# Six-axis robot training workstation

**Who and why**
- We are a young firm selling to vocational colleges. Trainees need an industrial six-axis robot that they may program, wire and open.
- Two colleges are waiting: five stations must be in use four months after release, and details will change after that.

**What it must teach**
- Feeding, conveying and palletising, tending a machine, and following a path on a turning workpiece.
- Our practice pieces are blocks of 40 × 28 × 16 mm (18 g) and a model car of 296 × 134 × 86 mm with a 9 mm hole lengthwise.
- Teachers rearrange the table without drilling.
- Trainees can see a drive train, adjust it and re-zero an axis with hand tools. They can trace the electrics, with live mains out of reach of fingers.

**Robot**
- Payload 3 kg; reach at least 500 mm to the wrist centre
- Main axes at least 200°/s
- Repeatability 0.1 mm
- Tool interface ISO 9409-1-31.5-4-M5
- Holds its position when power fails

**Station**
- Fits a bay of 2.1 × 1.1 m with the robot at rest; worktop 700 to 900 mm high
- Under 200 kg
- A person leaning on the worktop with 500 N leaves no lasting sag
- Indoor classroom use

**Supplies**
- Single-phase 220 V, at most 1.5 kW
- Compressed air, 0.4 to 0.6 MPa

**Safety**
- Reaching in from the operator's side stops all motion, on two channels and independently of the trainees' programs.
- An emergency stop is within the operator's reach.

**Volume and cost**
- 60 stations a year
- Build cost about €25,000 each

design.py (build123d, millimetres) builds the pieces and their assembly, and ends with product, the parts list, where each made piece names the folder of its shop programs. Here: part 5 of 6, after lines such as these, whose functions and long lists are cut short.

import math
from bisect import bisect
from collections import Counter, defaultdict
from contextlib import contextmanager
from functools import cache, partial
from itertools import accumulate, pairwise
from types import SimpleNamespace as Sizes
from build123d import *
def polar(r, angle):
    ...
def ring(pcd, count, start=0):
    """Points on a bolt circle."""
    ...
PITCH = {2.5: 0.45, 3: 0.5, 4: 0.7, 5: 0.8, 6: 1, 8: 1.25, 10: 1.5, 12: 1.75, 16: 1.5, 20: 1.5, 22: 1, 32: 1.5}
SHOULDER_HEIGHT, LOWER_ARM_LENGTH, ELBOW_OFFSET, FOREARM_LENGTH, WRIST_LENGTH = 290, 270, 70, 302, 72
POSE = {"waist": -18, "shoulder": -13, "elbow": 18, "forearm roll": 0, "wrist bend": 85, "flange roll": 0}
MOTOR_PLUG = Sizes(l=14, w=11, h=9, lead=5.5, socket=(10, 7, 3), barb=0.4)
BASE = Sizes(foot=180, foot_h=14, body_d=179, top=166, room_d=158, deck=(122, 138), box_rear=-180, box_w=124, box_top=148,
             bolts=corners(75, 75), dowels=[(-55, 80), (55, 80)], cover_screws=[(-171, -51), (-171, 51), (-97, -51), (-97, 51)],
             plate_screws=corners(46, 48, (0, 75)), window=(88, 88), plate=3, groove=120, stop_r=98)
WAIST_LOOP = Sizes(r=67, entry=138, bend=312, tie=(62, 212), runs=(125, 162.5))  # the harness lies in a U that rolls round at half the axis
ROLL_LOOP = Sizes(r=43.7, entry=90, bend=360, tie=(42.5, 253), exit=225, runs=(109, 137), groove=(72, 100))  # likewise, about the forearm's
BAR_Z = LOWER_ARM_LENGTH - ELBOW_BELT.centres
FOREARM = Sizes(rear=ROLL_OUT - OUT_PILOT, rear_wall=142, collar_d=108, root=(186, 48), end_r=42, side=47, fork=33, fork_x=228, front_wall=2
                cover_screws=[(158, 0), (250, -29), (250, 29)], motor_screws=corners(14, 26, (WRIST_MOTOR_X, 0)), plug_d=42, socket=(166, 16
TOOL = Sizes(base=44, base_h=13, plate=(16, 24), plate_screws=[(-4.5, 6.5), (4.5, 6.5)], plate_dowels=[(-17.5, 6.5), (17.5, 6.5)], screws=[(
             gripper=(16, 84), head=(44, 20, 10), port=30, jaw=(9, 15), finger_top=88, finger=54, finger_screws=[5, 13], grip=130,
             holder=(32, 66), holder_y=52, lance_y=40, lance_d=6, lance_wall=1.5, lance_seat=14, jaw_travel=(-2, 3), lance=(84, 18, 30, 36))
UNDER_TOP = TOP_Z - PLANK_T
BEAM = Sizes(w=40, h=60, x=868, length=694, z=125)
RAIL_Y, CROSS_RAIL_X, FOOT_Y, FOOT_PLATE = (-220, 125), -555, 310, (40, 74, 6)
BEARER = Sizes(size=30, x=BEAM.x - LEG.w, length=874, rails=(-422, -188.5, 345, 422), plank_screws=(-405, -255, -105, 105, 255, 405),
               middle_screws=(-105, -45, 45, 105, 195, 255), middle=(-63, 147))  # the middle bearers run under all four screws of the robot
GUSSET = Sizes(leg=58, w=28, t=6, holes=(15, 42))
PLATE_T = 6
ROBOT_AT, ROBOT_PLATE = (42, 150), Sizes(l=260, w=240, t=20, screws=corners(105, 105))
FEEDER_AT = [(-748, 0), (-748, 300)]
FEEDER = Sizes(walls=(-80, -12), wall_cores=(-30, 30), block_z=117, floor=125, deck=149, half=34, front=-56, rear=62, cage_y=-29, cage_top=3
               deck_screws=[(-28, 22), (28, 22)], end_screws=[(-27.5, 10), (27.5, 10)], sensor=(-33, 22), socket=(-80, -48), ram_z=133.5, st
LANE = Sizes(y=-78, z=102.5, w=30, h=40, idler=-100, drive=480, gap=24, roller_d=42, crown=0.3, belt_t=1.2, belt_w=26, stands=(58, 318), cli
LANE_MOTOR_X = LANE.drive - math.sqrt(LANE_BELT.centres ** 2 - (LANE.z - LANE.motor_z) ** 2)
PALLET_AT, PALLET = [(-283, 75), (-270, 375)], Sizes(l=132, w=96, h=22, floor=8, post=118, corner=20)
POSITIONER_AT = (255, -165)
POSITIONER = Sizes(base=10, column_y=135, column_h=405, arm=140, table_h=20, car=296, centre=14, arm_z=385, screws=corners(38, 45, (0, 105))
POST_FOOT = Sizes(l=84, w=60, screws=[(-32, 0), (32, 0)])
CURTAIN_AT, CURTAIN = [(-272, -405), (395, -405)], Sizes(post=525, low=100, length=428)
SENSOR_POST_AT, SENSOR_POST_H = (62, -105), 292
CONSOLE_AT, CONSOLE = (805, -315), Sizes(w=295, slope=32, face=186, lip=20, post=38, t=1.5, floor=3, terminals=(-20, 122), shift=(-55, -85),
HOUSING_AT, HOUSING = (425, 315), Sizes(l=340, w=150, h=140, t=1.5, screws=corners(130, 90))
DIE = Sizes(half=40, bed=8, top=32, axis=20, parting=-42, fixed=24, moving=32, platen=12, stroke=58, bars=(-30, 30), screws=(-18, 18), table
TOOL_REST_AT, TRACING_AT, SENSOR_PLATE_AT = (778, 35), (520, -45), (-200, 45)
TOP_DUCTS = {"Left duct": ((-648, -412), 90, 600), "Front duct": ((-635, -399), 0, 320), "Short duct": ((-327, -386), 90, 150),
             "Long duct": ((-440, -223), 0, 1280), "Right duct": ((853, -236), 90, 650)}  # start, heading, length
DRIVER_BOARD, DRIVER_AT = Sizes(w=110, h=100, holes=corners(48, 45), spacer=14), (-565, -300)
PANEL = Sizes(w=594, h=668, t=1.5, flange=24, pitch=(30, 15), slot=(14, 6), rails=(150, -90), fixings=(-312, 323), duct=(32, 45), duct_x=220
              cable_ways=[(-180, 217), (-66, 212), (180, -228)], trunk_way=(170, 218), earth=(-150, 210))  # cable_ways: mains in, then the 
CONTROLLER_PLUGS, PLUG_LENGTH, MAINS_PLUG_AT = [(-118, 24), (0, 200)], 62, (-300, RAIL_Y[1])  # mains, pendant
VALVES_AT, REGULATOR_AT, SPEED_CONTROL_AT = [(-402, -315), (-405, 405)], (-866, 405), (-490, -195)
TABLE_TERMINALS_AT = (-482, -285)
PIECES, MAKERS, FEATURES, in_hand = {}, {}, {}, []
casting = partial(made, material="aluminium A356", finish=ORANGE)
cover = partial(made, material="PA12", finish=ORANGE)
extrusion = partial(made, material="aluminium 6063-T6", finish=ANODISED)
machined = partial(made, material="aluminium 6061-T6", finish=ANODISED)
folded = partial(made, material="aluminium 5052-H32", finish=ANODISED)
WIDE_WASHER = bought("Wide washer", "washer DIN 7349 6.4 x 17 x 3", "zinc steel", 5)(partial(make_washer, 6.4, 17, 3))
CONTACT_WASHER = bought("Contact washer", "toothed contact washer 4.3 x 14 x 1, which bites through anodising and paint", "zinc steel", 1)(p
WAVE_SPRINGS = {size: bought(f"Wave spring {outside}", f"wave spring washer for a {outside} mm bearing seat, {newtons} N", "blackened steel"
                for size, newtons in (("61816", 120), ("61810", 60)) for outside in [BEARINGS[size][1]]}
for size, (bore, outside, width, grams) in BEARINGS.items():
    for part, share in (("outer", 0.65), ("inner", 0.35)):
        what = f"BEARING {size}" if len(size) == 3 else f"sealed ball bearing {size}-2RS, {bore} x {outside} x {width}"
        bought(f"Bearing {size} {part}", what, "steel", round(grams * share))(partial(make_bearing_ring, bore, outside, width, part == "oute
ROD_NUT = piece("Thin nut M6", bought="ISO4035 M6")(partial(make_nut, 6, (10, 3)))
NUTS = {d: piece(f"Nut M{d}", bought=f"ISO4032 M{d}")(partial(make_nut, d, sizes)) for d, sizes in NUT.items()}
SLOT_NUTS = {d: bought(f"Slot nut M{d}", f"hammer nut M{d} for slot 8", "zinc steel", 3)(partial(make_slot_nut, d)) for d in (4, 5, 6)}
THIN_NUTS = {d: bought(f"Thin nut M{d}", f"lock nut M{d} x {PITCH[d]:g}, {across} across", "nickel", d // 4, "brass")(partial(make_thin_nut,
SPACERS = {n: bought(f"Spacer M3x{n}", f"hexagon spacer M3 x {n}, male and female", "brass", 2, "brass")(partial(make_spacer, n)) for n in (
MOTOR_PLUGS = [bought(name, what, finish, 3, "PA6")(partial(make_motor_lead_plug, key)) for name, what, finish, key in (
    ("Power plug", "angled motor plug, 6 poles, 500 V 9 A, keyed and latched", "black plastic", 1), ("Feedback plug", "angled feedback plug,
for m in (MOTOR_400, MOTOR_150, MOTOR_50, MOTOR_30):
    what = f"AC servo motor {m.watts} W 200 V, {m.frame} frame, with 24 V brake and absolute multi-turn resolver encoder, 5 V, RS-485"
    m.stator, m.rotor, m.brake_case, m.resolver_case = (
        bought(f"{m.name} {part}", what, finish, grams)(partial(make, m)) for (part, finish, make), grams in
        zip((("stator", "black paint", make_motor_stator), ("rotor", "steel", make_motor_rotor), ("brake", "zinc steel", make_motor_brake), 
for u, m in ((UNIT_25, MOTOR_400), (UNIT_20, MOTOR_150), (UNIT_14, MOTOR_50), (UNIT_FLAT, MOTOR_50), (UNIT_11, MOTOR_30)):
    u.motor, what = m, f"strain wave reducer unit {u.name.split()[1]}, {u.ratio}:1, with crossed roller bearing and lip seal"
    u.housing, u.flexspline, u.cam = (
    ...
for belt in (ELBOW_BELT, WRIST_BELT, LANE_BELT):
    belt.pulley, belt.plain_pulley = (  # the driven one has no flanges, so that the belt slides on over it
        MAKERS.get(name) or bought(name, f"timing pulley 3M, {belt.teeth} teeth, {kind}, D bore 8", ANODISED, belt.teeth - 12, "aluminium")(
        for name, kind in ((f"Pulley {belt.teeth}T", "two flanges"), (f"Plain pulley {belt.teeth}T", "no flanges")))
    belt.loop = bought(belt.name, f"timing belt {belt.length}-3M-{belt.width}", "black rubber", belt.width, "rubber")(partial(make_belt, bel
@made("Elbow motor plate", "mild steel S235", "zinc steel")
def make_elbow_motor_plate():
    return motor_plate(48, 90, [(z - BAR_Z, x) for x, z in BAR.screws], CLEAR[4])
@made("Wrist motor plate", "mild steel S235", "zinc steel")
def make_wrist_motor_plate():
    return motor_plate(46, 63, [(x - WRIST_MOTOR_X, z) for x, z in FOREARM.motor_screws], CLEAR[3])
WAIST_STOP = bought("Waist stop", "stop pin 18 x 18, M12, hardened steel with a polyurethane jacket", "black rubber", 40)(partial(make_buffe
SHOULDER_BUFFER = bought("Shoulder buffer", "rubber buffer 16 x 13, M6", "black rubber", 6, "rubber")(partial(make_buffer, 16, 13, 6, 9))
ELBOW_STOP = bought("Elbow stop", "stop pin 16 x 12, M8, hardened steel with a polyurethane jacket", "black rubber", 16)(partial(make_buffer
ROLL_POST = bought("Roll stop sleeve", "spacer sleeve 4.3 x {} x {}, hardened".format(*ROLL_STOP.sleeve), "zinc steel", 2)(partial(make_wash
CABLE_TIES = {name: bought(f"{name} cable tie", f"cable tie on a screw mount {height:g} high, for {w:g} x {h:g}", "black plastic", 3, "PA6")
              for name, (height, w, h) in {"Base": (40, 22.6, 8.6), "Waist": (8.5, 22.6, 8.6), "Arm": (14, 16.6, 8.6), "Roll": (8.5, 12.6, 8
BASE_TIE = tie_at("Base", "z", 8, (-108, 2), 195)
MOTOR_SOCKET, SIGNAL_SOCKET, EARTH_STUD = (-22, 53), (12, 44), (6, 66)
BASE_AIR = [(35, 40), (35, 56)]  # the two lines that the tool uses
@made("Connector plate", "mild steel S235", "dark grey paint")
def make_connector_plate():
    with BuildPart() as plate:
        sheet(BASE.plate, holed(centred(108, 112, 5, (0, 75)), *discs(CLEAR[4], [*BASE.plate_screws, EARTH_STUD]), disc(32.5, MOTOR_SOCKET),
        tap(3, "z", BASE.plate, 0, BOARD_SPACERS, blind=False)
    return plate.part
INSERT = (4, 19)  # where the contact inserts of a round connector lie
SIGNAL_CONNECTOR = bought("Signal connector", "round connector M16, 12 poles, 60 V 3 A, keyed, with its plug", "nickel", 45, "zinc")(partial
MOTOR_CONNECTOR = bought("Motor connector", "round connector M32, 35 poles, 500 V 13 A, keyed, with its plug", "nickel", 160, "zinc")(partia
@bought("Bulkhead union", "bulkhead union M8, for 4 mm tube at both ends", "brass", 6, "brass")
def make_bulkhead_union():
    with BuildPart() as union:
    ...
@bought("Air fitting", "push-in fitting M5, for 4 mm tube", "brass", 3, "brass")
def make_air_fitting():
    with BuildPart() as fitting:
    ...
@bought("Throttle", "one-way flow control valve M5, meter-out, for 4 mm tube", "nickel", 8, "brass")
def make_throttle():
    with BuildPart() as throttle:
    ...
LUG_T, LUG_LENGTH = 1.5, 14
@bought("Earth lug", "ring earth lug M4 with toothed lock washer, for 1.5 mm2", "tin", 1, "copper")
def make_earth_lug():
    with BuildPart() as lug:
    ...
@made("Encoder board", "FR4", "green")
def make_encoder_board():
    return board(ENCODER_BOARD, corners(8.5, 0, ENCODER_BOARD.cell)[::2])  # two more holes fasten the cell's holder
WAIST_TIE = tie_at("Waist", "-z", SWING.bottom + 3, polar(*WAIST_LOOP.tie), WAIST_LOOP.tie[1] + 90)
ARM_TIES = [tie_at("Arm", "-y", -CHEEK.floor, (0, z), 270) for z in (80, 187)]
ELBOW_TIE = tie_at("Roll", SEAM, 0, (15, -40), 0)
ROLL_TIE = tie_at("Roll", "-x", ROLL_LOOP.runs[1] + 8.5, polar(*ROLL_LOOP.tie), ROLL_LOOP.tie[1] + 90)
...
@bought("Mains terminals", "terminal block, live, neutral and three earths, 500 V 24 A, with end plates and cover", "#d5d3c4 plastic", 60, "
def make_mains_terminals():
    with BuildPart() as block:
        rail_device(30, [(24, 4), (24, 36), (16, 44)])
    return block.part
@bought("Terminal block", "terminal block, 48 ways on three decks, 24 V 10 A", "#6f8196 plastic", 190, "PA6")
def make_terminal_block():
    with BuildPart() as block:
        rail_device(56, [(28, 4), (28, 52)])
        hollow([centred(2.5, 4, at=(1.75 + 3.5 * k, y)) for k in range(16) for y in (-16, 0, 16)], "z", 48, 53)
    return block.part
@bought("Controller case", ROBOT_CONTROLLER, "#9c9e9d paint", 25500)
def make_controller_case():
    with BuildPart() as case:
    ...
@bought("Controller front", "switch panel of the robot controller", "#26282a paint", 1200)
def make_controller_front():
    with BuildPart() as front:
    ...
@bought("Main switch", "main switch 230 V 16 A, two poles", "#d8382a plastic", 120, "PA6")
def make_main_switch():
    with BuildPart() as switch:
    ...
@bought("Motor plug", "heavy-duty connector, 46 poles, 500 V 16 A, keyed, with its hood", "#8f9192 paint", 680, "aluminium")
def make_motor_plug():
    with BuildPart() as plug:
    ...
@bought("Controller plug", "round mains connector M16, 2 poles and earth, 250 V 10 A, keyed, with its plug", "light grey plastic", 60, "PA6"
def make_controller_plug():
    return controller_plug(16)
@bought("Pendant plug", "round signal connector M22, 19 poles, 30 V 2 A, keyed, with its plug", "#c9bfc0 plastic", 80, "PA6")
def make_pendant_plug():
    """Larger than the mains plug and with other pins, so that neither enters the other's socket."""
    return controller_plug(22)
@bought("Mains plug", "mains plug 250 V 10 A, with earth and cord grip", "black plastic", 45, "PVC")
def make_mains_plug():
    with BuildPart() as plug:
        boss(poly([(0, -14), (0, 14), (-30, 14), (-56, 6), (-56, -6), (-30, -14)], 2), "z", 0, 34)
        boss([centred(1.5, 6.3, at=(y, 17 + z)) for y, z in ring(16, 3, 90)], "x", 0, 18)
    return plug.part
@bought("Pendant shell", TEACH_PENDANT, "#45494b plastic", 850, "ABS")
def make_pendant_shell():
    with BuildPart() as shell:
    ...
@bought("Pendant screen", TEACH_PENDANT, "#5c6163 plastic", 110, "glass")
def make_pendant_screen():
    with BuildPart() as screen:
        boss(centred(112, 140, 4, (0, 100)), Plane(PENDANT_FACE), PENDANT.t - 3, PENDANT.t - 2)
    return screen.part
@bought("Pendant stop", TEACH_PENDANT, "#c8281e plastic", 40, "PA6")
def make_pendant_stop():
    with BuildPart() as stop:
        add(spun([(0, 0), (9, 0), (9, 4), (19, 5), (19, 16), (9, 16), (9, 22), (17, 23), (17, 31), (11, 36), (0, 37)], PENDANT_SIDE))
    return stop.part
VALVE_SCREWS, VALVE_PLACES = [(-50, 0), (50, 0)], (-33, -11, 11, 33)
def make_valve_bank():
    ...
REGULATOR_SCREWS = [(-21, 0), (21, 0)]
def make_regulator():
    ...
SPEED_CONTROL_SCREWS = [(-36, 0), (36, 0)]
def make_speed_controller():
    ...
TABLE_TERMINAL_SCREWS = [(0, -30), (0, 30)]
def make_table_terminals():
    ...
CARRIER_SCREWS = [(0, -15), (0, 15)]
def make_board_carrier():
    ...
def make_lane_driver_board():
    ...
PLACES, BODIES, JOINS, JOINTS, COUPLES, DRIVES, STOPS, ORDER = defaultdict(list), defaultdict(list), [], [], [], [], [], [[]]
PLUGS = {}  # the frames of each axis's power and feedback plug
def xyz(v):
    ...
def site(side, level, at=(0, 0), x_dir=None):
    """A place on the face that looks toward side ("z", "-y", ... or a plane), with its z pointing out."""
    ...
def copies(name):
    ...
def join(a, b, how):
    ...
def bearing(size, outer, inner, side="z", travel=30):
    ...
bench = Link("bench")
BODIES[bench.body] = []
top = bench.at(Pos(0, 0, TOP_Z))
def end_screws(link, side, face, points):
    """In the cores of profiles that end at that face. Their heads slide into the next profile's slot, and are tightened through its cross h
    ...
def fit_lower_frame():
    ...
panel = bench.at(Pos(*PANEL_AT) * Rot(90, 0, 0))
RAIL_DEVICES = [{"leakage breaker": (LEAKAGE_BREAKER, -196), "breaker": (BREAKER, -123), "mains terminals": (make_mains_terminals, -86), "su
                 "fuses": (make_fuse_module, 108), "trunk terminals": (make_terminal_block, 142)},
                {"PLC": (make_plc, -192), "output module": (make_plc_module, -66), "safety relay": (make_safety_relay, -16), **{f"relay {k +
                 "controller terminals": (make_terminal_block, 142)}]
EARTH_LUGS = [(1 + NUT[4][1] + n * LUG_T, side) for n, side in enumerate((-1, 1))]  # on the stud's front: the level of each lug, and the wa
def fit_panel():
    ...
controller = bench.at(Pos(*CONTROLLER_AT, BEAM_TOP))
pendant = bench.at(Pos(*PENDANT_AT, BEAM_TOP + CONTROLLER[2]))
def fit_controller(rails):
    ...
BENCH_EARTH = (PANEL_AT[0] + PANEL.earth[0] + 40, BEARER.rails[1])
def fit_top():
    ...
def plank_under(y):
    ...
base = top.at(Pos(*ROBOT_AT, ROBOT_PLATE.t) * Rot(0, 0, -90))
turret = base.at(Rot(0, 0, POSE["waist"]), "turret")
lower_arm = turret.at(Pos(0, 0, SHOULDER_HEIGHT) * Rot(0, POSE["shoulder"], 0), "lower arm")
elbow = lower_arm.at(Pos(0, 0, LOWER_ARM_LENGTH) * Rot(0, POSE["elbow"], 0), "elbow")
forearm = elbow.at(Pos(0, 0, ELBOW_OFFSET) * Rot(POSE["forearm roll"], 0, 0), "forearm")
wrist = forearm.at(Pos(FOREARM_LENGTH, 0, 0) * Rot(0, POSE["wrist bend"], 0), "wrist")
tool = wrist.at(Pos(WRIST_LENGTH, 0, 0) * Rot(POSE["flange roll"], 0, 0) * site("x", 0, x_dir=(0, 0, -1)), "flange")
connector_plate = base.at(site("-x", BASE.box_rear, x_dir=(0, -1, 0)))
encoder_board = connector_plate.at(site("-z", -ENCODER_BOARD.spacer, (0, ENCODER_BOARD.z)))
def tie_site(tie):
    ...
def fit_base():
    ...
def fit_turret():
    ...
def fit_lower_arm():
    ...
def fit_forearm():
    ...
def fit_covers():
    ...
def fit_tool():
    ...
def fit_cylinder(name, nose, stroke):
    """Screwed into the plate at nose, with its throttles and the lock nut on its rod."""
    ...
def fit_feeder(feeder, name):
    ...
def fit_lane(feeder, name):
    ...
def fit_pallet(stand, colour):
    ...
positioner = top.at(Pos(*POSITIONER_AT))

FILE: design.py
def fit_positioner():
    p, stage = POSITIONER, positioner.at(Pos(0, 0, POSITIONER.base))
    table, under = stage.at(body="turntable"), p.arm_z - BEAM.h / 2
    with positioner.bolted(p.screws, p.base, 16, 6), positioner.aside("column", travel=20):
        positioner.put(make_positioner_base)
        stage.put(make_column, Pos(0, p.column_y))
        positioner.screws("Countersunk", 8, 25, "-z", 0, [(0, p.column_y)])
    corner = stage.at(Pos(0, COLUMN_FACE) * Rot(0, 0, -90))
    corner.slot_nuts(6, "x", 0, [(0, GUSSET.holes[1])], "z")
    corner.put(make_gusset, side="x")
    corner.screws("Cap", 6, 14, "z", GUSSET.t, [(GUSSET.holes[0], 0)], 40)
    corner.screws("Cap", 6, 12, "x", GUSSET.t, [(0, GUSSET.holes[1])])
    motor = stage.step([stage.copy(make_stage_housing), table.copy(make_stage_table)])
    stage.screws("Cap", 4, 20, "z", 13, p.stage_screws)
    table.put(make_tie_rod, Pos(0, 0, p.table_h + p.car + 8))
    car = table.at(Pos(CAR_SPINDLE, 0, p.table_h) * Rot(0, -90, 0))
    wheels = [car.copy(make_car_wheel, site(side, k * 48, (x, 23))) for side, k in (("y", 1), ("-y", -1)) for x, _ in CAR_WHEELS]
    table.step([car.copy(make_car_body), car.copy(make_car_glazing), car.copy(make_car_roof), *wheels], travel=320)
    centre = table.put(make_top_centre, Pos(0, 0, p.table_h + p.car))
    with positioner.aside("top arm", travel=70):
        arm = positioner.put(make_top_arm, Pos(0, COLUMN_FACE, p.arm_z) * Rot(90, 0, 0))
        end_screws(positioner, "y", COLUMN_FACE, [(0, p.arm_z)])
        join(positioner.put(GREY_CAP, site("-y", COLUMN_FACE - p.arm, (0, p.arm_z)), "-y", 20), arm, "press")
        positioner.slot_nuts(5, "-z", under, TOP_BLOCK_SCREWS, "y")
        seat_at = positioner.at(Pos(0, 0, under - TOP_BLOCK_H))
        block = seat_at.put(make_top_bearing_block, side="-z")
        seat_at.screws("Countersunk", 5, 20, "-z", 0, TOP_BLOCK_SCREWS)
        outer_ring, inner_ring = bearing("688", seat_at, seat_at.at(body=table.body), "-z")
    join(outer_ring, block, "press")
    join(inner_ring, centre, "press")
    beam = positioner.at(Pos(0, 0, p.arm_z))
    for side, k in (("x", 1), ("-x", -1)):
        beam.slot_nuts(5, side, k * BEAM.w / 2, ARM_SCREWS, "y")
        beam.slot_nuts(5, side, k * BEAM.w / 2, COLUMN_SCREWS, "z")
        beam.put(make_arm_side_plate, site(side, k * BEAM.w / 2, x_dir=(0, 1, 0)), side, 30)
        beam.screws("Button", 5, 8, side, k * (BEAM.w / 2 + SIDE_T), COLUMN_SCREWS + ARM_SCREWS[:3 if k > 0 else 1])
    camera = beam.at(site("-x", -BEAM.w / 2 - SIDE_T, (CAMERA_Y, 0), (0, -1, 0)))
    camera.put(make_camera)
    camera.screws("Button", 5, 12, "z", 3, CAMERA_SCREWS)
    tower = stage.at(Pos(0, p.column_y, p.column_h))
    tower.step([tower.copy(make_tower_stem), *(tower.copy(make, Pos(0, 0, TOWER_STEM + k * LENS_H)) for k, make in enumerate([*LENSES, TOWER_CAP]))])
    stage.joint("positioner", table.body, range=[-180, 180])
    DRIVES.append({"joint": "positioner", "by": motor, "rated": 2, "peak": 3, "speed": 60})


def fit_post(foot, make, name, length=25, side=None):
    """side is the face that gets a plate before the post is stood on the top."""
    with foot.bolted(POST_FOOT.screws, PLATE_T, 12), foot.aside(name, travel=450):
        foot.put(make_post_foot)
        post = foot.put(make, Pos(0, 0, PLATE_T))
        foot.screws("Countersunk", 8, length, "-z", 0, [(0, 0)])
        if side:
            side.slot_nuts(5, "z", 0, POST_SCREWS, "y")
            side.put(make_post_side_plate)
            side.screws("Button", 5, 8, "z", SIDE_T, POST_SCREWS[1:])
    return post


def fit_posts():
    for at, spin, name in zip(CURTAIN_AT, (0, 180), ("sender", "receiver")):
        foot = top.at(Pos(*at))
        post = fit_post(foot, make_curtain_post, f"{name} post")
        middle = foot.at(Pos(0, -(BEARER.size + CURTAIN_BAR) / 2, PLATE_T + CURTAIN.low + CURTAIN.length / 2))
        middle.slot_nuts(5, "-y", CURTAIN_BAR / 2, CURTAIN_SCREWS, "z")
        middle.step([middle.copy(make, Rot(0, spin, 0)) for make in (make_curtain_bar, make_curtain_window)], "-y")
        middle.screws("Button", 5, 35, "-y", -CURTAIN_BAR / 2, CURTAIN_SCREWS)
        join(foot.put(POST_CAP, Pos(0, 0, PLATE_T + CURTAIN.post)), post, "press")
    foot = top.at(Pos(*SENSOR_POST_AT))
    side = foot.at(site("-x", -BEAM.w / 2, (0, PLATE_T), (0, -1, 0)))
    post = fit_post(foot, make_sensor_post, "sensor post", side=side)
    join(foot.put(GREY_CAP, Pos(0, 0, PLATE_T + SENSOR_POST_H)), post, "press")
    side.put(make_proximity_switch, Pos(*POST_SCREWS[0], SIDE_T))
    side.screws("Button", 5, 12, "z", SIDE_T + 3, POST_SCREWS[:1])


console_floor = top.at(Pos(*CONSOLE_AT, 2 * PLATE_T + CONSOLE.post) * Pos(*CONSOLE.shift))
console = console_floor.at(CONSOLE_FACE)


def fit_console():
    c = CONSOLE
    fit_post(top.at(Pos(*CONSOLE_AT)), make_console_post, "console post", 20)
    console_floor.put(make_post_foot, site("-z", 0, CONSOLE_POST, (0, 1, 0)))
    console_floor.screws("Countersunk", 8, 20, "z", 0, [CONSOLE_POST])
    with console_floor.aside("console floor", travel=40):
        console_floor.put(make_console_floor)
        console_floor.several(make_cable_gland, "-z", 0, [c.cable_way])
        console_floor.several(THIN_NUTS[16], "z", c.floor, [c.cable_way])
        block = console_floor.at(CONSOLE_TERMINALS)
        block.put(make_table_terminals, Pos(0, 0, c.floor))
        block.screws("Button", 5, 12, "z", c.floor + 3, TABLE_TERMINAL_SCREWS)
        block.several(NUTS[5], "-z", 0, TABLE_TERMINAL_SCREWS)
    console_floor.screws("Button", 5, 16, "z", c.floor, CONSOLE_FIXINGS)
    console_floor.several(NUTS[5], "-z", -PLATE_T, CONSOLE_FIXINGS, 25)
    with console_floor.aside("console", travel=40):
        console.put(make_console)
        join(*console.step([console.copy(make, Pos(*c.screen, c.t)) for make in (make_touch_panel, make_touch_screen)]), "glue")
        console.several(NUTS[4], "-z", 0, SCREEN_STUDS)
        console.step([console.copy(make, Pos(*at, c.t)) for make, at in zip(BUTTONS, c.buttons)])
        console.several(BUTTON_NUT, "-z", 0, c.buttons, 40)
    for side, k in (("x", 1), ("-x", -1)):
        console_floor.screws("Button", 3, 6, side, k * c.w / 2, CONSOLE_SCREWS)


housing = top.at(Pos(*HOUSING_AT))
die_bed = housing.at(Pos(-25, -12) * Rot(0, 0, -90))
die_nose = die_bed.at(site("y", DIE_NOSE, (0, DIE.axis), (-1, 0, 0)))
REED_SWITCHES = (28, CYLINDER_LENGTH - 30)
driver = top.at(Pos(*DRIVER_AT))


def fit_die_unit():
    slide = die_bed.at(Pos(0, DIE.stroke), "die")
    with die_bed.bolted(DIE.table_screws, DIE.bed, 14), die_bed.aside("dies", travel=20):
        fixed = die_bed.put(make_fixed_die)
        join(die_bed.several(TIE_BAR, "y", DIE_FRONT, DIE_BARS), fixed, "press")
        with die_bed.aside("moving die", "y", 70):
            moving = slide.put(make_moving_die)
            join(slide.several(DIE_BUSH, "y", DIE.parting + DIE.moving - BUSH[2], DIE_BARS), moving, "press")
        with die_bed.aside("die cylinder", "y", 40):
            die_bed.put(make_die_platen)
            barrel, _ = fit_cylinder(slide.body, die_nose, DIE.stroke)
        join(die_nose.step([die_nose.copy(make_reed_switch, Pos(0, 0, z)) for z in REED_SWITCHES], "-x", 60), barrel, "snap")
        die_bed.put(make_die_bed, side="-z")
        die_bed.screws("Countersunk", 4, 16, "-z", 0, sum(DIE_SCREWS, []))
    STOPS.append({"joint": slide.body, "at": DIE.stroke, "between": [moving, fixed]})
    with housing.bolted(HOUSING.screws, HOUSING.t, 8, kind="Button"), housing.aside("die housing", travel=90):
        housing.put(make_die_unit_housing, Pos(0, 0, HOUSING.h))
        switch = housing.at(site("-y", -HOUSING.w / 2, HOUSING_SWITCH))
        switch.put(make_rocker_switch, travel=30)
        switch.screws("Button", 3, 8, "z", 3, SWITCH_SCREWS)
        switch.several(NUTS[3], "-z", -HOUSING.t, SWITCH_SCREWS)


def fit_fixtures():
    rest, (x, y) = top.at(Pos(*TOOL_REST_AT)), TOOL_REST.table_screw
    with rest.bolted([(x, y), (-x, y)], TOOL_REST.t, 8, kind="Button"):
        rest.step([rest.copy(make_rest_wall, Rot(0, 0, spin)) for spin in (0, 180)])
    rest.put(make_rest_fork, Pos(0, 0, TOOL_REST.h))
    rest.screws("Button", 4, 10, "z", TOOL_REST.h + TOOL_REST.fork, TOOL_REST.top_screws)
    rest.several(NUTS[4], "-z", TOOL_REST.h - TOOL_REST.t, TOOL_REST.top_screws)
    with (hat := top.at(Pos(*TRACING_AT))).bolted(TRACING_SCREWS, TRACING.t, 8, kind="Button"):
        hat.put(make_tracing_plate, Pos(0, 0, TRACING.h - TRACING.t))
    for make, place, screws, level, length in (
            (make_sensor_plate, Pos(*SENSOR_PLATE_AT) * Rot(0, 0, 180) * Pos(0, -STAND_SCREW), [(0, STAND_SCREW)], STAND_T, 10),
            (make_regulator, Pos(*REGULATOR_AT), REGULATOR_SCREWS, 4, 12), (make_speed_controller, Pos(*SPEED_CONTROL_AT), SPEED_CONTROL_SCREWS, 3, 10),
            *((make_valve_bank, Pos(*at), VALVE_SCREWS, 18, 25) for at in VALVES_AT), (make_board_carrier, Pos(*DRIVER_AT), CARRIER_SCREWS, 3, 10),
            (make_table_terminals, Pos(*TABLE_TERMINALS_AT), TABLE_TERMINAL_SCREWS, 3, 10)):
        with (fixture := top.at(place)).bolted(screws, level, length, kind="Button"):
            fixture.put(make)
    driver.several(SPACERS[DRIVER_BOARD.spacer], "z", 3, DRIVER_BOARD.holes)
    driver.put(make_lane_driver_board, Pos(0, 0, 3 + DRIVER_BOARD.spacer))
    driver.screws("Button", 3, 6, "z", 4.6 + DRIVER_BOARD.spacer, DRIVER_BOARD.holes)


feeders = [top.at(Pos(*at)) for at in FEEDER_AT]


def fit_station():
    rails = fit_lower_frame()
    fit_panel()
    fit_controller(rails)
    fit_top()
    for name, (start, heading, _) in TOP_DUCTS.items():
        join(top.put(DUCTS[name], Pos(*start) * Rot(0, 0, heading)), plank_under(start[1]), "glue")
    for fit in (fit_base, fit_turret, fit_lower_arm, fit_forearm, fit_covers, fit_tool):
        fit()
    for feeder, name in zip(feeders, ("front", "rear")):
        fit_feeder(feeder, name)
        fit_lane(feeder, f"{name} lane")
    for at, colour in zip(PALLET_AT, ("Yellow", "Blue")):
        fit_pallet(top.at(Pos(*at)), colour)
    for fit in (fit_die_unit, fit_fixtures, fit_positioner, fit_posts, fit_console):
        fit()


def threads(name):
    """Those of a bought unit, and those that are planned on a made piece."""
    MAKERS[name]()
    return [{"male": f.kind == "stud", "d": f.d, "pitch": PITCH[f.d], "from": xyz(f.at), "to": xyz(f.at - f.out * f.depth)} for f in FEATURES[name] if f.kind in ("tap", "stud")]


# ================================================================ Cables and tubes
BLACK, GREY, RED, BLUE, YELLOW, EARTH = "black rubber", "#5c6062 plastic", "#b8352c plastic", "#1f74c0 plastic", "#d9b520 plastic", "green and yellow plastic"
BROWN, LIGHT_BLUE, STOP_CHANNEL = "#8a3c28 plastic", "#7fb6dc plastic", "#d9772a plastic"
STRAND, THICK_STRAND, HANGING = 4, 6, 400  # the diameters of the arm's leads; the bend radius of what hangs free


def on(link, *points):
    return [(link.body, Vector(link.spot(*p))) for p in points]


def cable(d, finish, route, radius=0):
    """Along a route of (body, corner), with each corner rounded as far as its two legs allow."""
    spots = [p for _, p in route]
    legs = [b - a for a, b in zip(spots, spots[1:])]
    cuts = [0, *((radius or 4 * d) * math.tan(math.radians(a.get_angle(b)) / 2) for a, b in zip(legs, legs[1:])), 0]
    shares = [min(1, (leg.length - 0.5) / (a + b + 1e-9)) for leg, a, b in zip(legs, cuts, cuts[1:])]
    through = [(route[0][0], spots[0], legs[0])]
    for (name, p), cut, before, after, *share in zip(route[1:], cuts[1:], legs, legs[1:], shares, shares[1:]):
        through += [(name, p - before.normalized() * cut * min(share), before), (name, p + after.normalized() * cut * min(share), after)]
    through.append((route[-1][0], spots[-1], legs[-1]))
    kept = [a for a, b in zip(through, through[1:]) if a is through[0] or (a[1] - b[1]).length > 1.5]
    if (kept[1 % len(kept)][1] - kept[0][1]).length < 1.5:
        del kept[1:2]
    return {"d": d, "finish": finish, "through": [[name, xyz(p), xyz(along.normalized())] for name, p, along in kept + through[-1:]]}


def turns(first, last, step=20):
    """Angles between two corners of a loop, clear of their bends."""
    way = math.copysign(1, last - first)
    count = math.ceil((abs(last - first) - 60) / step)
    return [first + way * (30 + (abs(last - first) - 60) * k / count) for k in range(count + 1)]


def waist_corner(link, angle, z, r=WAIST_LOOP.r):
    return link, (*polar(r, angle), z), (*polar(1, angle), 0)

def roll_corner(link, angle, x, r=ROLL_LOOP.r):
    y, z = polar(r, angle)
    return link, (x, y, z + ELBOW_OFFSET * (link is elbow)), (0, *polar(-1, angle))


def through_tie(link, tie, height, reach, side=1):
    """The two corners between which the harness runs straight through a tie; side turns its columns round."""
    foot = tie_site(tie)
    return [(link, tuple((foot * Pos(x, 0, height)).position), tuple((foot * Pos(0, side)).position - foot.position)) for x in reach]


# The harness, piece by piece: the column that lies on its corners, then each (link, corner, the way that its columns are counted). It has two rows
# In both loops the leads are bonded into a flat band, which is tied at both ends. At the waist its bend rolls from 238 to 404 degrees and at the forearm from 280 to 440,
# so its length holds over both whole ranges; at shoulder, elbow and wrist it twists.
LOW, HIGH = WAIST_LOOP.runs
NEAR, FAR = ROLL_LOOP.runs
THROUGH_WAIST = (2.25, *through_tie(base, BASE_TIE, 40, (14, -36), -1), waist_corner(base, WAIST_LOOP.entry, 48),
                 *(waist_corner(base, a, LOW) for a in (WAIST_LOOP.entry, *turns(WAIST_LOOP.entry, WAIST_LOOP.bend), WAIST_LOOP.bend)),
                 *(waist_corner(turret, a - POSE["waist"], HIGH) for a in (WAIST_LOOP.bend, *turns(WAIST_LOOP.bend, WAIST_LOOP.tie[1] + POSE["waist"]))), *through_tie(turret, WAIST_TIE, 8.5, (11, -7)))
THROUGH_TURRET = (1.5, (turret, (-54, -3, HIGH), (-1, 0, 0)), (turret, (-51, -3, 192), (-1, 0, 0)), (turret, (-12, -3, 222), (-1, 0, 0)), (turret, (0, -3, 252), (-1, 0, 0)))
ROUND_SHOULDER = (1.5, (lower_arm, (-44, -91, -24), (-1, 0, -0.6)), (lower_arm, (-44, -88, 26), (-1, 0, 0.4)), *through_tie(lower_arm, ARM_TIES[0], 14, (18, -3), -1))
THROUGH_ELBOW = (1.5, *through_tie(lower_arm, ARM_TIES[1], 14, (24, -24), -1), (lower_arm, (0, -82, LOWER_ARM_LENGTH), (-1, 0, 0)), (elbow, (0, -28, 0), (-1, 0, 0)), (elbow, (-14, -28, 40), (-1, -0.5, 0)))
THROUGH_BULKHEAD = (1, *through_tie(elbow, ELBOW_TIE, 8.5, (-34, 14), -1), (elbow, (52, -4, 111), (0.6, -1, -0.8)))
THROUGH_ROLL = (1, roll_corner(elbow, ROLL_LOOP.entry, 80, 40), *(roll_corner(elbow, a, NEAR) for a in (ROLL_LOOP.entry, *turns(ROLL_LOOP.entry, ROLL_LOOP.bend), ROLL_LOOP.bend)),
                *(roll_corner(forearm, a, FAR) for a in (ROLL_LOOP.bend, *turns(ROLL_LOOP.bend, ROLL_LOOP.tie[1]))), *through_tie(forearm, ROLL_TIE, 8.5, (7, -4), -1),
                roll_corner(forearm, ROLL_LOOP.exit, FAR, 42), roll_corner(forearm, ROLL_LOOP.exit - 4, 158, 28))


def strand(column, row, *pieces):
    """One lead's corners in the harness."""
    spine = [(middle, *corner) for middle, *corners in pieces for corner in corners]
    spots, route = [Vector(link.spot(*p)) for _, link, p, _ in spine], []
    for k, (middle, link, _, across) in enumerate(spine):
        along = sum(((b - a).normalized() for a, b in zip(spots[max(k - 1, 0):k + 1], spots[max(k - 1, 0) + 1:k + 2])), Vector()).normalized()
        normal = along.cross(Vector(link.spot(*across)) - Vector(link.spot(0, 0, 0))).normalized()
        route.append((link.body, spots[k] + (normal.cross(along) * (column - middle) + normal * (row - 0.5)) * STRAND))
    return route


def past_shoulder(column, row):
    """From the base to the lower arm; between the shoulder's brake and its bearing spigot the leads lie side by side."""
    gap = [(x, y, SHOULDER_HEIGHT + z) for r, y in ((37, -34), (32, -48), (32, -89 - 4 * row)) for x, z in [polar(r + 5 * (row % 1), -63 - 7.7 * (2 * column + row))]]
    return strand(column, row, THROUGH_WAIST, THROUGH_TURRET) + on(turret, *gap) + strand(column, row, ROUND_SHOULDER)


def arm_cables():
    (lug_x, lug_y), (earth_x, earth_z) = EARTH_STUD, FOREARM.earth
    feed = lambda at, x=0, y=0, deep=18: on(connector_plate, *((at[0] + x, at[1] + y, z) for z in (-5 if at in BASE_AIR else BASE.plate + INSERT[0], -deep)))
    into = lambda axis, k, straight=12.5, end=1: on(PLUGS[axis][k], (end * (MOTOR_PLUG.l / 2 + straight), 0, MOTOR_PLUG.lead), (end * MOTOR_PLUG.l / 2, 0, MOTOR_PLUG.lead))
    onward = lambda axis: into(axis, 1, end=-1)[::-1]
    from_board = lambda x, high: on(encoder_board, (x, -16, 7.3), (x, -16, high))
    to_forearm = lambda column, row: past_shoulder(column, row) + strand(column, row, THROUGH_ELBOW, THROUGH_BULKHEAD, THROUGH_ROLL)
    to_elbow_motor = lambda x: on(lower_arm, (x, -83, BAR_Z - 19.5))
    to_flange_motor = lambda z: on(forearm, (238, -53.5, z), (FOREARM_LENGTH, -53.5, z)) + on(wrist, (0, -18, z), (-30, -18.5, z))
    power = [(THICK_STRAND, on(base, (-130, 26, 66), (-95, -24, 66)) + into("waist", 0, 27)),
             (THICK_STRAND, strand(4.25, 0.5, THROUGH_WAIST) + on(turret, (-58, 9, HIGH), (-52, 11, 194), (-26, 6, 224), (-26, 0, 264)) + into("shoulder", 0, 45)),
             (STRAND, past_shoulder(3, 0)[:-1] + to_elbow_motor(-6) + into("elbow", 0)),
             (STRAND, past_shoulder(3, 1) + strand(3, 1, THROUGH_ELBOW) + into("forearm roll", 0, 16)),
             (STRAND, to_forearm(0, 0) + on(forearm, (173, -28, -12)) + into("wrist bend", 0, 14)),
             (STRAND, to_forearm(0, 1) + on(forearm, (184, -30, -26), (202, -53.5, -24)) + to_flange_motor(-2) + into("flange roll", 0, 14))]
    feedback = [from_board(-14, 34) + on(base, (-90, 30, 76), (-62, 26, 68)) + into("waist", 1, 27),
                from_board(0, 27) + on(base, (-141, -2, 50)) + strand(1, 0, THROUGH_WAIST, THROUGH_TURRET)[:-1] + on(turret, (22, 0, 244), (24, -4, 265)) + into("shoulder", 1, 45),
                onward("shoulder") + on(turret, (-10, -96, 256)) + strand(1, 0, ROUND_SHOULDER)[:-1] + to_elbow_motor(6) + into("elbow", 1),
                onward("elbow") + on(lower_arm, (6, -83, BAR_Z + 19.5)) + strand(1, 0, THROUGH_ELBOW) + into("forearm roll", 1, 16),
                onward("forearm roll") + on(elbow, (8.5, 24, 104), (48, 4, 110)) + strand(1, 0, THROUGH_ROLL) + on(forearm, (172, -24, 2)) + into("wrist bend", 1, 14),
                onward("wrist bend") + to_flange_motor(2) + into("flange roll", 1, 14)]
    leads = [cable(d, BLACK, feed(MOTOR_SOCKET, *at) + route) for (d, route), at in zip(power, ring(14, 6, 90))] + [cable(STRAND, GREY, route) for route in feedback]
    leads.append(cable(STRAND, GREY, feed(SIGNAL_SOCKET, 0, 2, 50) + on(encoder_board, (-27.5, 3, 40), (-27.5, 3, 7.3))))
    leads.append(cable(STRAND, GREY, feed(SIGNAL_SOCKET, 0, -2) + to_forearm(1, 1) + on(forearm, (FOREARM.socket[0], 16, 8), (*FOREARM.socket, 37))))
    to_lug = on(connector_plate, (lug_x + 22, lug_y - 2, -20), (lug_x + 22, lug_y, -2.5), (lug_x + LUG_LENGTH, lug_y, -2.5))
    leads.append(cable(2, EARTH, feed(MOTOR_SOCKET, deep=24) + to_lug, 7))
    leads.append(cable(2, EARTH, to_lug[::-1] + to_forearm(0.5, 0.5) + on(forearm, (183, -26, -22), (196, -50, -20), (208, -49.5, earth_z), (earth_x - LUG_LENGTH, -FOREARM.side - 2.5, earth_z)), 14))
    for row, at, (x, side) in zip((0, 1), BASE_AIR, FOREARM.air):
        leads.append(cable(STRAND, BLUE, feed(at) + to_forearm(2, row) + on(forearm, (158, side, 23), (x, side, 23), (x, side, 40))))
    return leads


def tool_cables():
    """They hang free, so with this tool on, programs keep the flange within half a turn each way."""
    (x, y), tip, top_z = FOREARM.socket, FOREARM.pad_z + 15, FOREARM.pad_z + 40
    arch = lambda k: on(forearm, (*FOREARM.air[k], tip), (*FOREARM.air[k], tip + 22), (240, 18 + 4 * k, 116), (300, 46 + 4 * k, 94), (332, 72 + 4 * k, 22), (332, 82 + 4 * k, -48))
    return [cable(STRAND, GREY, on(forearm, (x, y, top_z), (x, y, 142), (194, 46, 142), (192, 70, 40), (250, 76, -42), (316, 84, -48)) + on(tool, (-16, 66, 26), (-40, 24, 40), (-38, -9, 40), (-20, -9, 40)), HANGING),
            cable(STRAND, BLUE, arch(0) + on(tool, (0, 72, -6), (0, TOOL.lance_y, -4), (0, TOOL.lance_y, TOOL.holder[0] - 15)), HANGING),
            cable(STRAND, BLUE, arch(1) + on(tool, (6, 70, 24), (56, 40, TOOL.port), (58, 0, TOOL.port), (35, 0, TOOL.port)), HANGING)]


def floor_cables():
    """Between controller, pendant, panel and arm, and the mains lead with its spare length."""
    up_to_base = lambda at: on(bench, (-60, -150, 330), *((ROBOT_AT[0] - at[0], y, z) for y, z in ((380, 420), (478, 700), (478, 850)))) + on(connector_plate, (*at, 95), (*at, BASE.plate + INSERT[1]))
    up_to_terminals = lambda side, up: on(panel, *((PANEL_TIE.at[0] + side, y, 16) for y in (-252, PANEL_TIE.at[1] - 5, PANEL.rails[1] + up)), (198, PANEL.rails[1] + up, 16))
    plugs = [on(controller, (x, y - PLUG_LENGTH, z), (x, y - PLUG_LENGTH - 36, z)) for y, (x, z) in zip((8, 14), CONTROLLER_PLUGS)]
    coil = lambda x, y, z, r, rise, turns, start: on(bench, *((x + a, y + b, z + rise * k / 8) for k in range(8 * turns) for a, b in [polar(r, start + 45 * k)]))
    (x, y), upper_way, lower_way = PANEL.cable_ways
    to_mains_terminals = on(panel, *((*lower_way, z) for z in (50, 12, -26, -70)), *((*upper_way, z) for z in (-70, -26, 4, 28)), (upper_way[0], PANEL.rails[0] + 24, 28))
    return [cable(12, GREY, on(controller, (84, -52, 205)) + on(bench, (290, -350, 358), (150, -392, 368), (-30, -385, 410), (-70, -280, 415)) + up_to_base(MOTOR_SOCKET), HANGING),
            cable(8, "light grey plastic", on(controller, (70, -4, 110)) + on(bench, (330, -360, 258), (170, -405, 232), (40, -392, 230), (-55, -350, 246), (-72, -260, 254)) + up_to_base(SIGNAL_SOCKET), HANGING),
            cable(8, RED, plugs[1] + on(bench, (238, -410, 272), (134, -425, 234), (24, -412, 206), (-50, -372, 204), (-66, -260, 232), (-10, -170, 400), (70, -110, 408), (140, -72, 405)) + coil(160, 22, 405, 95, 8, 4, -45)[:-2]
                  + on(bench, (70, -70, 432), (70, -190, 412), (-25, -250, 412), (-20, -345, 384), (110, -362, 360), (215, -350, 384)) + on(pendant, (30, -40, 20), (30, 4, 20)), HANGING),
            cable(8, BLACK, on(controller, (70, -4, 170)) + on(bench, (325, -372, 312), (162, -412, 250), (44, -422, 189), (-51, -404, 136), (-135, -372, 110), (-175, -305, 135)) + up_to_terminals(2, -6), HANGING),
            cable(7, BLACK, plugs[0] + on(bench, (180, -425, 95), (100, -435, 52), (18, -420, 58), (-96, -392, 118), (-201, -382, 148), (-286, -384, 128), (-362, -384, 78), (-270, -322, 170)) + to_mains_terminals, HANGING),
            cable(STRAND, BLACK, on(controller, (-20, -4, 70)) + on(bench, (250, -360, 200), (185, -392, 98), (91, -400, 36), (-14, -385, 44), (-97, -345, 97), (-145, -285, 150)) + up_to_terminals(-4, 6), HANGING),
            cable(8, BLACK, on(bench, (MAINS_PLUG_AT[0] - 56, RAIL_Y[1], BEAM_TOP + 17), (-440, RAIL_Y[1], BEAM_TOP + 14)) + coil(-480, 20, BEAM_TOP + 5, 108, 9, 6, 90) + on(bench, (-430, 100, 222), (-560, 60, 230), (-570, -130, 330))
                  + on(panel, (x, y, -70), (x, y, -26), (x, y, 28), (x, PANEL.rails[0] + 41, 28)), HANGING)]


# The panel's wiring: (the level that a wire runs along, from, to, colours). The mains have the top duct and the loops under the breakers to themselves.
(BOTTOM, MIDDLE, TOP), LOOP, MAINS, CHANNELS = PANEL.duct_z, 62, (BROWN, LIGHT_BLUE), (STOP_CHANNEL, STOP_CHANNEL)
PANEL_WIRING = [
    # Mains
    (LOOP, "leakage breaker", "mains terminals", MAINS), (LOOP, "leakage breaker", "breaker", MAINS), (TOP, "breaker", "supply", MAINS), (LOOP, "mains terminals", "supply", (EARTH,)),
    # 24 V, every branch through a fuse
    (MIDDLE, "supply", "fuses", (RED,)), (MIDDLE, "supply", "trunk terminals", (BLUE,)), (MIDDLE, "fuses", "PLC", (RED,)), (MIDDLE, "fuses", "safety relay", (RED,)), (MIDDLE, "fuses", "trunk terminals", (RED,)),
    *((MIDDLE, "trunk terminals", device, (BLUE,)) for device in ("PLC", "output module", "safety relay", "relay 4")), *((MIDDLE, f"relay {k + 1}", f"relay {k}", (BLUE,)) for k in (1, 2, 3)),
    # Emergency stop and light curtain, two channels each, to the safety relay; it drives all four relays, and reads their break contacts in a ring
    (MIDDLE, "trunk terminals", "safety relay", (*CHANNELS, *CHANNELS, YELLOW)), *((BOTTOM, "safety relay", f"relay {k}", (STOP_CHANNEL,)) for k in (1, 2, 3, 4)),
    *((BOTTOM, a, b, (YELLOW,)) for a, b in pairwise(("safety relay", "relay 1", "relay 2", "relay 3", "relay 4", "safety relay"))),
    # Relays 1 and 2 each close one of the controller's two stop loops; relays 3 and 4, in series, feed the valves, the lanes and the positioner
    *((BOTTOM, f"relay {k}", "controller terminals", CHANNELS) for k in (1, 2)),
    *((MIDDLE, a, b, (RED,)) for a, b in (("fuses", "relay 3"), ("relay 3", "relay 4"), ("relay 4", "output module"), ("relay 4", "trunk terminals"))),
    # Signals; the PLC is only told that the cell has stopped
    (MIDDLE, "trunk terminals", "PLC", (YELLOW,)), (MIDDLE, "trunk terminals", "output module", (YELLOW,)), (BOTTOM, "safety relay", "PLC", (YELLOW,)), (BOTTOM, "PLC", "controller terminals", (RED, BLUE, YELLOW))]


def panel_wires():
    devices = {name: (make().bounding_box().size, x, y) for y, row in zip(PANEL.rails, RAIL_DEVICES) for name, (make, x) in row.items()}
    slots, used, wires = [x - CROSS_DUCT_LENGTH / 2 for x in duct_slots(CROSS_DUCT_LENGTH)], Counter(), []
    edge_of = lambda level, name: (name, math.copysign(1, level - devices[name][2]))
    counts = Counter(edge_of(level, name) for level, *ends, colours in PANEL_WIRING for name in ends for _ in colours)

    def leg(level, name, z, lane):
        """From a device's next free terminal, through the nearest slot, into the duct."""
        (size, x, y), (_, side) = devices[name], edge_of(level, name)
        used[name, side] += 1
        x += size.X * (used[name, side] - 0.5) / counts[name, side]
        slot, edge = min(slots, key=lambda s: abs(s - x)), y + side * size.Y / 2
        return [(x, edge, 16), (x, edge + side * 9, 16), (slot, level - side * 27, z), (slot, level + lane, z)]

    for level, a, b, colours in PANEL_WIRING:
        for colour in colours:
            z, lane = 12 + 3 * (len(wires) % 7), 2.5 * (len(wires) % 5 - 2)
            wires.append(cable(2, colour, on(panel, *leg(level, a, z, lane), *leg(level, b, z, lane)[::-1]), 6.5))
    (x, y), (mains_x, _), (first, second) = PANEL.earth, PANEL.cable_ways[0], (level + 2.5 for level, _ in EARTH_LUGS)
    terminal = devices["mains terminals"][1] + 3
    return wires + [cable(2, EARTH, on(panel, (mains_x + 6, PANEL.rails[0] + 41, 28), (mains_x + 6, y - 6, 24), (mains_x + 7, y, first + 1), (x - LUG_LENGTH, y, first)), 6.5),
                    cable(2, EARTH, on(panel, (x + LUG_LENGTH, y, second), (terminal, y - 10, second), (terminal, PANEL.rails[0] + 24, 16))),
                    cable(2, EARTH, on(panel, (x, y + LUG_LENGTH, -4), (x, y + 40, -4)) + on(bench, *((BENCH_EARTH[0] - back, BENCH_EARTH[1], UNDER_TOP - BEARER.size - 3.5) for back in (34, LUG_LENGTH))))]


def table_cables():
    """Most leads on the top end on the table terminals, largely by way of the long duct; one trunk goes on to the panel."""
    (start, long_y), _, length = TOP_DUCTS["Long duct"]
    (end_x, end_y), left, low, leads = TABLE_TERMINALS_AT, TOP_DUCTS["Left duct"][0][0], STRAND / 2 + 0.5, []
    lead = lambda route, finish=BLACK: leads.append(cable(STRAND, finish, route, 12.5))

    def by_duct(x, side=1):
        x, (lane, z) = start + min(duct_slots(length), key=lambda s: abs(start + s - x)), divmod(len(leads), 3)
        y, z, way_x = long_y - 2 - lane % 3 * (1.25 + 1.25 * side), 9.5 + 3.7 * z, end_x + 3 * (lane % 3 - 1)
        return on(top, (x, long_y + side * 26, z), (x, y, z), (way_x, y, z), (way_x, end_y + 23, z + 6))

    for feeder, (_, y) in zip(feeders, FEEDER_AT):
        k = y / 300
        lead(on(feeder, (-FEEDER.half - SENSOR.t, -36, 133), (FEEDER.socket[0] + 13, FEEDER.socket[1], 142)))
        lead(on(feeder, (*FEEDER.socket, FEEDER.deck - 14), (*FEEDER.socket, 9), (-60, -64, 9), (30, -66, low)) + on(top, (-680, y - 66, 36), (-612, y - 72, 36), *[(-596, 200, low)] * int(k), (-600 + 6 * k, -110, low), (-590, -156, low), (-400, -158, low)) + by_duct(-395 + 13 * k))
        lead(on(feeder, (GUIDE_SCREWS[2] + 17, LANE.y, 140), (GUIDE_SCREWS[2] + 74, LANE.y, 140), (GUIDE_SCREWS[2] + 74, LANE.y - 20, low)) + on(top, *([(-160, 100, low), (-160, -100, low)] if k else [])) + by_duct(-218 + 50 * k))
        motor = (-7 + 34 * k, 48, 7 + DRIVER_BOARD.spacer + 2)
        lead(on(feeder, (LANE_MOTOR_X, LANE.y - 63, LANE.motor_z), (LANE_MOTOR_X, LANE.y - 84, LANE.motor_z), (LANE_MOTOR_X - 10, LANE.y - 86, low), (270 - 10 * k, LANE.y - 86, low))
             + on(top, *([(-550, 100, low), (-546, -110, 7)] if k else [(-560, -150, low)])) + on(driver, (motor[0] - 6 * k, 100, motor[2]), motor))
        lead(on(driver, (motor[0] - 3, -48, motor[2]), (motor[0] - 3, -68, motor[2]), (83 - 5 * k, -66, 16), (83 - 5 * k, -8, 16)), BLUE)
    lead(on(driver, (-53, 24.5, 23), (-72, 24.5, 26), (-72, 14, 58), (50, 14, 52), (83, 15, 52), (83, 15, 32)), RED)
    lead(on(top, (SPEED_CONTROL_AT[0] - 10, SPEED_CONTROL_AT[1] - 25, 26), (SPEED_CONTROL_AT[0] - 8, -245, 26), (end_x - 3, end_y + 23, 28)))
    for x, y in CURTAIN_AT:
        lead(on(top, (x, y - 29, PLATE_T + CURTAIN.low), (x, y - 29, 40), (x + 52, y - 24, 8), (x + 56, y + 60, low)) + by_duct(x + 56, -1))
    lead(on(top, (SENSOR_POST_AT[0] - 66, SENSOR_POST_AT[1], 75), (SENSOR_POST_AT[0] - 84, SENSOR_POST_AT[1], 75), (SENSOR_POST_AT[0] - 84, -135, low)) + by_duct(SENSOR_POST_AT[0] - 84))
    down_column = lambda x: on(positioner, (x, 172, 300), (x, 172, 14), (60, 172, 14), (95 - x, 150, 4), (100 - x, 110, low)) + by_duct(POSITIONER_AT[0] + 100 - x)
    lead(on(positioner, (0, POSITIONER.column_y + 20, 428), (0, 180, 428)) + down_column(0))
    lead(on(positioner, (-37, 88, 357), (-37, 88, 378), (-37, 176, 378)) + down_column(-12))
    lead(on(positioner, (75, 16, 19), (90, 16, 16)) + by_duct(POSITIONER_AT[0] + 90))
    strip, way = console_floor.at(CONSOLE_TERMINALS * Pos(0, 0, CONSOLE.floor)), CONSOLE.cable_way
    lead(on(strip, (0, 20, 32), (0, 20, 52)) + on(console_floor, (*way, 55), (*way, -42)) + by_duct(660, -1))
    lead(on(console, (-10, 124, -26), (-10, 124, -48)) + on(strip, (0, 0, 32)))
    for n, (x, y) in enumerate(CONSOLE.buttons):
        for k, colour in enumerate((RED, BLUE, RED, BLUE)[:2 if n else 4]):
            z, row = -13 - 3 * k, 11 * (1 - 2 * (k % 2))
            leads.append(cable(2, colour, on(console, (x - 9.5, y, z), (x - 26, y, z)) + on(strip, (row - 4 * n, -88, 18 + 2 * k), (row, -48, 20 - 3 * n), (row, -23, 18 - 3 * n))))
    lead(on(housing, (HOUSING_SWITCH[0], 18 - HOUSING.w / 2, HOUSING_SWITCH[1]), (HOUSING_SWITCH[0], -40, HOUSING_SWITCH[1] + 2), (40, -58, 44), (120, -50, 5), (190, -48, low), (210, -140, low)) + on(top, (410, 150, low), (410, -150, low)) + by_duct(410))
    for k, z in enumerate(REED_SWITCHES):
        lead(on(die_nose, (-12, 0, z + 10), (-14, 0, z + 22), (-26 + 4 * k, -8, z + 40)) + on(housing, (195 + 5 * k, -44 + 4 * k, low), (215 + 5 * k, -144 - 4 * k, low)) + on(top, (415 + 5 * k, 145 - 5 * k, low), (415 + 5 * k, -150, low)) + by_duct(410))
    for k, x in enumerate(VALVE_PLACES):
        high, y, z = 68 + 3 * k, end_y + 18 - 3.6 * k, 6 + 2 * k
        front, rear = (on(top.at(Pos(*at)), (x, 50 - 3 * k, 56), (x, 50 - 3 * k, high)) for at in VALVES_AT)
        leads.append(cable(2, BLACK, front + on(top, (end_x, y, high), (end_x, y, 32))))
        leads.append(cable(2, BLACK, rear + on(top, (-475, 450, high), (-520, 436, z + 8), (-580, 330, z), (-584, 20, z), (-578, -152, z), (-368, -152, z)) + by_duct(-368)))
    x, y = PANEL.trunk_way
    return leads + [cable(13, BLACK, on(top, (end_x - 9, end_y + 23, 12), (end_x - 24, -234, 10), (-580, -222, 7), (left + 24, -170, 7), (left + 24, 330, 7), (left + 20, 500, 7), (left + 20, 500, -90), (left + 20, 300, -75))
                          + on(panel, (x, y, -90), (x, y, 45), (x, PANEL.rails[0] + 28, 45)), 40)]


def air_tubes():
    """At 0.5 MPa the regulator feeds both valve banks; the rear one works the pushers, the suction cup and the gripper, the front one the die. Spare ports are plugged."""
    (x, y), ports, tubes = REGULATOR_AT, VALVE_PLACES, []
    front, rear = (top.at(Pos(*at)) for at in VALVES_AT)
    tube = lambda route, d=STRAND: tubes.append(cable(d, BLUE, route, HANGING))
    valve = lambda bank, k, row, high=110: on(bank, (ports[k], -22 * row, 56), (ports[k], -22 * row, high))
    tube(on(top, (x + 6, y - 22, 12), (x + 6, y - 50, 16), (-810, 358, 26), (-790, 428, 10), (-560, 425, 5)) + on(rear, (-90, 16, 9), (-57, 16, 9)), 6)
    tube(on(top, (x - 6, y - 22, 12), (x - 10, 350, 14), (-975, 320, -4), (-975, 190, 40), (-865, 175, 128), (-760, 190, 150), (-620, 160, 120), (-560, 20, 8), (-500, -110, 6), (-420, -150, 50), (-440, -215, 85)) + on(front, (-50, 18, 90), (-50, 18, 18)), 6)
    for k, (feeder, routes) in enumerate(zip(feeders, (([(-560, 375, 20), (-800, 374, 3), (-846, 372, 3), (-868, 350, 3), (-874, 300, 3), (-874, 200, 3), (-890, 130, 60), (-865, 110, 150), (-770, 60, 215)], [(-600, 380, 120), (-790, 240, 200), (-770, 170, 205)]),
                                                       ([(-560, 395, 20), (-780, 400, 6), (-835, 440, 14), (-880, 455, 60), (-855, 445, 150), (-800, 365, 205)], [(-600, 415, 120), (-720, 430, 205)])))):
        for row, (port, route) in enumerate(zip(CYLINDER_PORTS, routes)):
            at = (0, FEEDER.rear + PLATE_T + port)
            tube(valve(rear, k, row, 125) + on(rear, (ports[k] - 70, -22 * row, 115)) + on(top, *route) + on(feeder, (*at, FEEDER.ram_z + 62), (*at, FEEDER.ram_z + 24)))
    for k, (x, y) in enumerate(BASE_AIR):
        tube(valve(rear, 2 + k, 0, 125) + on(top, (-300, 435, 70), (-95, 425, 75 + 10 * k), (20, 440, 110 + 10 * k), (14, 405, 235 - 8 * k)) + on(connector_plate, (x, 170, 52 - 12 * k), (x, y, 56 - 12 * k), (x, y, 18)))
    for row, port in enumerate(CYLINDER_PORTS):
        at = (0, DIE_NOSE + port)
        tube(valve(front, 3, row, 90) + on(top, (-300, -250, 70), (-250, -195, 45), (-190, -185 + 5 * row, 4), (130, -175, 3), (175, -100, 3), (180, 60, 3), (190, 290, 20), (270, 305 + 5 * row, 75)) + on(die_bed, (*at, 78), (*at, DIE.axis + 24)))
    return tubes


def pose(*angles):
    return {name: angle - POSE[name] for name, angle in zip(POSE, angles)}


OVER_PALLET, ON_PALLET, TUCKED = pose(-95.1, 8.4, 26.9, 21.2, 58.2, -16.9), pose(-95.1, 14.6, 32.1, 24.6, 47.6, -22.5), (-38, -12)
OVER_DIE, IN_DIE = pose(110, 35.5, -1.6, 6.3, 73.2, -72.7), pose(110, 53.8, 1.7, 7.8, 51.6, -75.8)
SHOW = [{"move": {**OVER_PALLET, "front jaw": 3, "rear jaw": 3, "front pusher": FEEDER.stroke, "rear pusher": FEEDER.stroke}, "seconds": 0.9},
        {"move": {**ON_PALLET, "front pusher": 0, "rear pusher": 0, "front jaw": -1, "rear jaw": -1}, "seconds": 0.5},
        {"move": {**OVER_PALLET, "front lane motor": 300, "rear lane motor": 300}, "seconds": 0.5},
        {"move": {**pose(-40, *TUCKED, -45, 70, 90), "front lane motor": 720, "rear lane motor": 720}, "seconds": 0.7},
        {"move": {**pose(110, *TUCKED, 45, 70, 0), "positioner": 45}, "seconds": 0.9},
        {"move": {**OVER_DIE, "positioner": 85}, "seconds": 0.7},
        {"move": IN_DIE, "seconds": 0.5},
        {"move": {**OVER_DIE, "front jaw": 0, "rear jaw": 0}, "seconds": 0.5},
        {"move": {**pose(100, *TUCKED, 0, 70, 0), "die": DIE.stroke, "positioner": 45}, "seconds": 0.7},
        {"move": {**pose(POSE["waist"], *TUCKED, 0, 70, 0), "die": 0, "positioner": 0}, "seconds": 0.8},
        {"move": pose(*POSE.values()), "seconds": 0.5}]


if __name__ == "__main__":
    fit_station()
    assembly = Compound(children=[
        *copies("Cross rail"),  # Cross rail
        *copies("Button screw M8x20"),  # Button screw M8x20
        *copies("Lower rail"),  # Lower rail
        *copies("Foot beam"),  # Foot beam
        *copies("Leg"),  # Leg
        *copies("Slot nut M6"),  # Slot nut M6
        *copies("Foot plate"),  # Foot plate
        *copies("Countersunk screw M6x12"),  # Countersunk screw M6x12
        *copies("Foot pad"),  # Foot pad
        *copies("Foot stud"),  # Foot stud
        *copies("Nut M12"),  # Nut M12
        *copies("End cap 40x60"),  # End cap 40x60
        *copies("Slot nut M5"),  # Slot nut M5
        *copies("Panel"),  # Panel
        *copies("Cable gland"),  # Cable gland
        *copies("Thin nut M16"),  # Thin nut M16
        *copies("Trunk gland"),  # Trunk gland
        *copies("Thin nut M20"),  # Thin nut M20
        *copies("Earth lug"),  # Earth lug
        *copies("Button screw M4x16"),  # Button screw M4x16
        *copies("Contact washer"),  # Contact washer
        *copies("Nut M4"),  # Nut M4
        *copies("Panel cable tie"),  # Panel cable tie
        *copies("Button screw M3x8"),  # Button screw M3x8
        *copies("Nut M3"),  # Nut M3
        *copies("Mounting rail"),  # Mounting rail
        *copies("Button screw M4x8"),  # Button screw M4x8
        *copies("Earth leakage breaker"),  # Earth leakage breaker
        *copies("Circuit breaker"),  # Circuit breaker
        *copies("Mains terminals"),  # Mains terminals
        *copies("Power supply"),  # Power supply
        *copies("Supply cover"),  # Supply cover
        *copies("Fuse module"),  # Fuse module
        *copies("Terminal block"),  # Terminal block
        *copies("PLC"),  # PLC
        *copies("PLC module"),  # PLC module
        *copies("Safety relay"),  # Safety relay
        *copies("Relay"),  # Relay
        *copies("Left upright duct"),  # Left upright duct
        *copies("Right upright duct"),  # Right upright duct
        *copies("Cross duct"),  # Cross duct
        *copies("Button screw M5x8"),  # Button screw M5x8
        *copies("Controller case"),  # Controller case
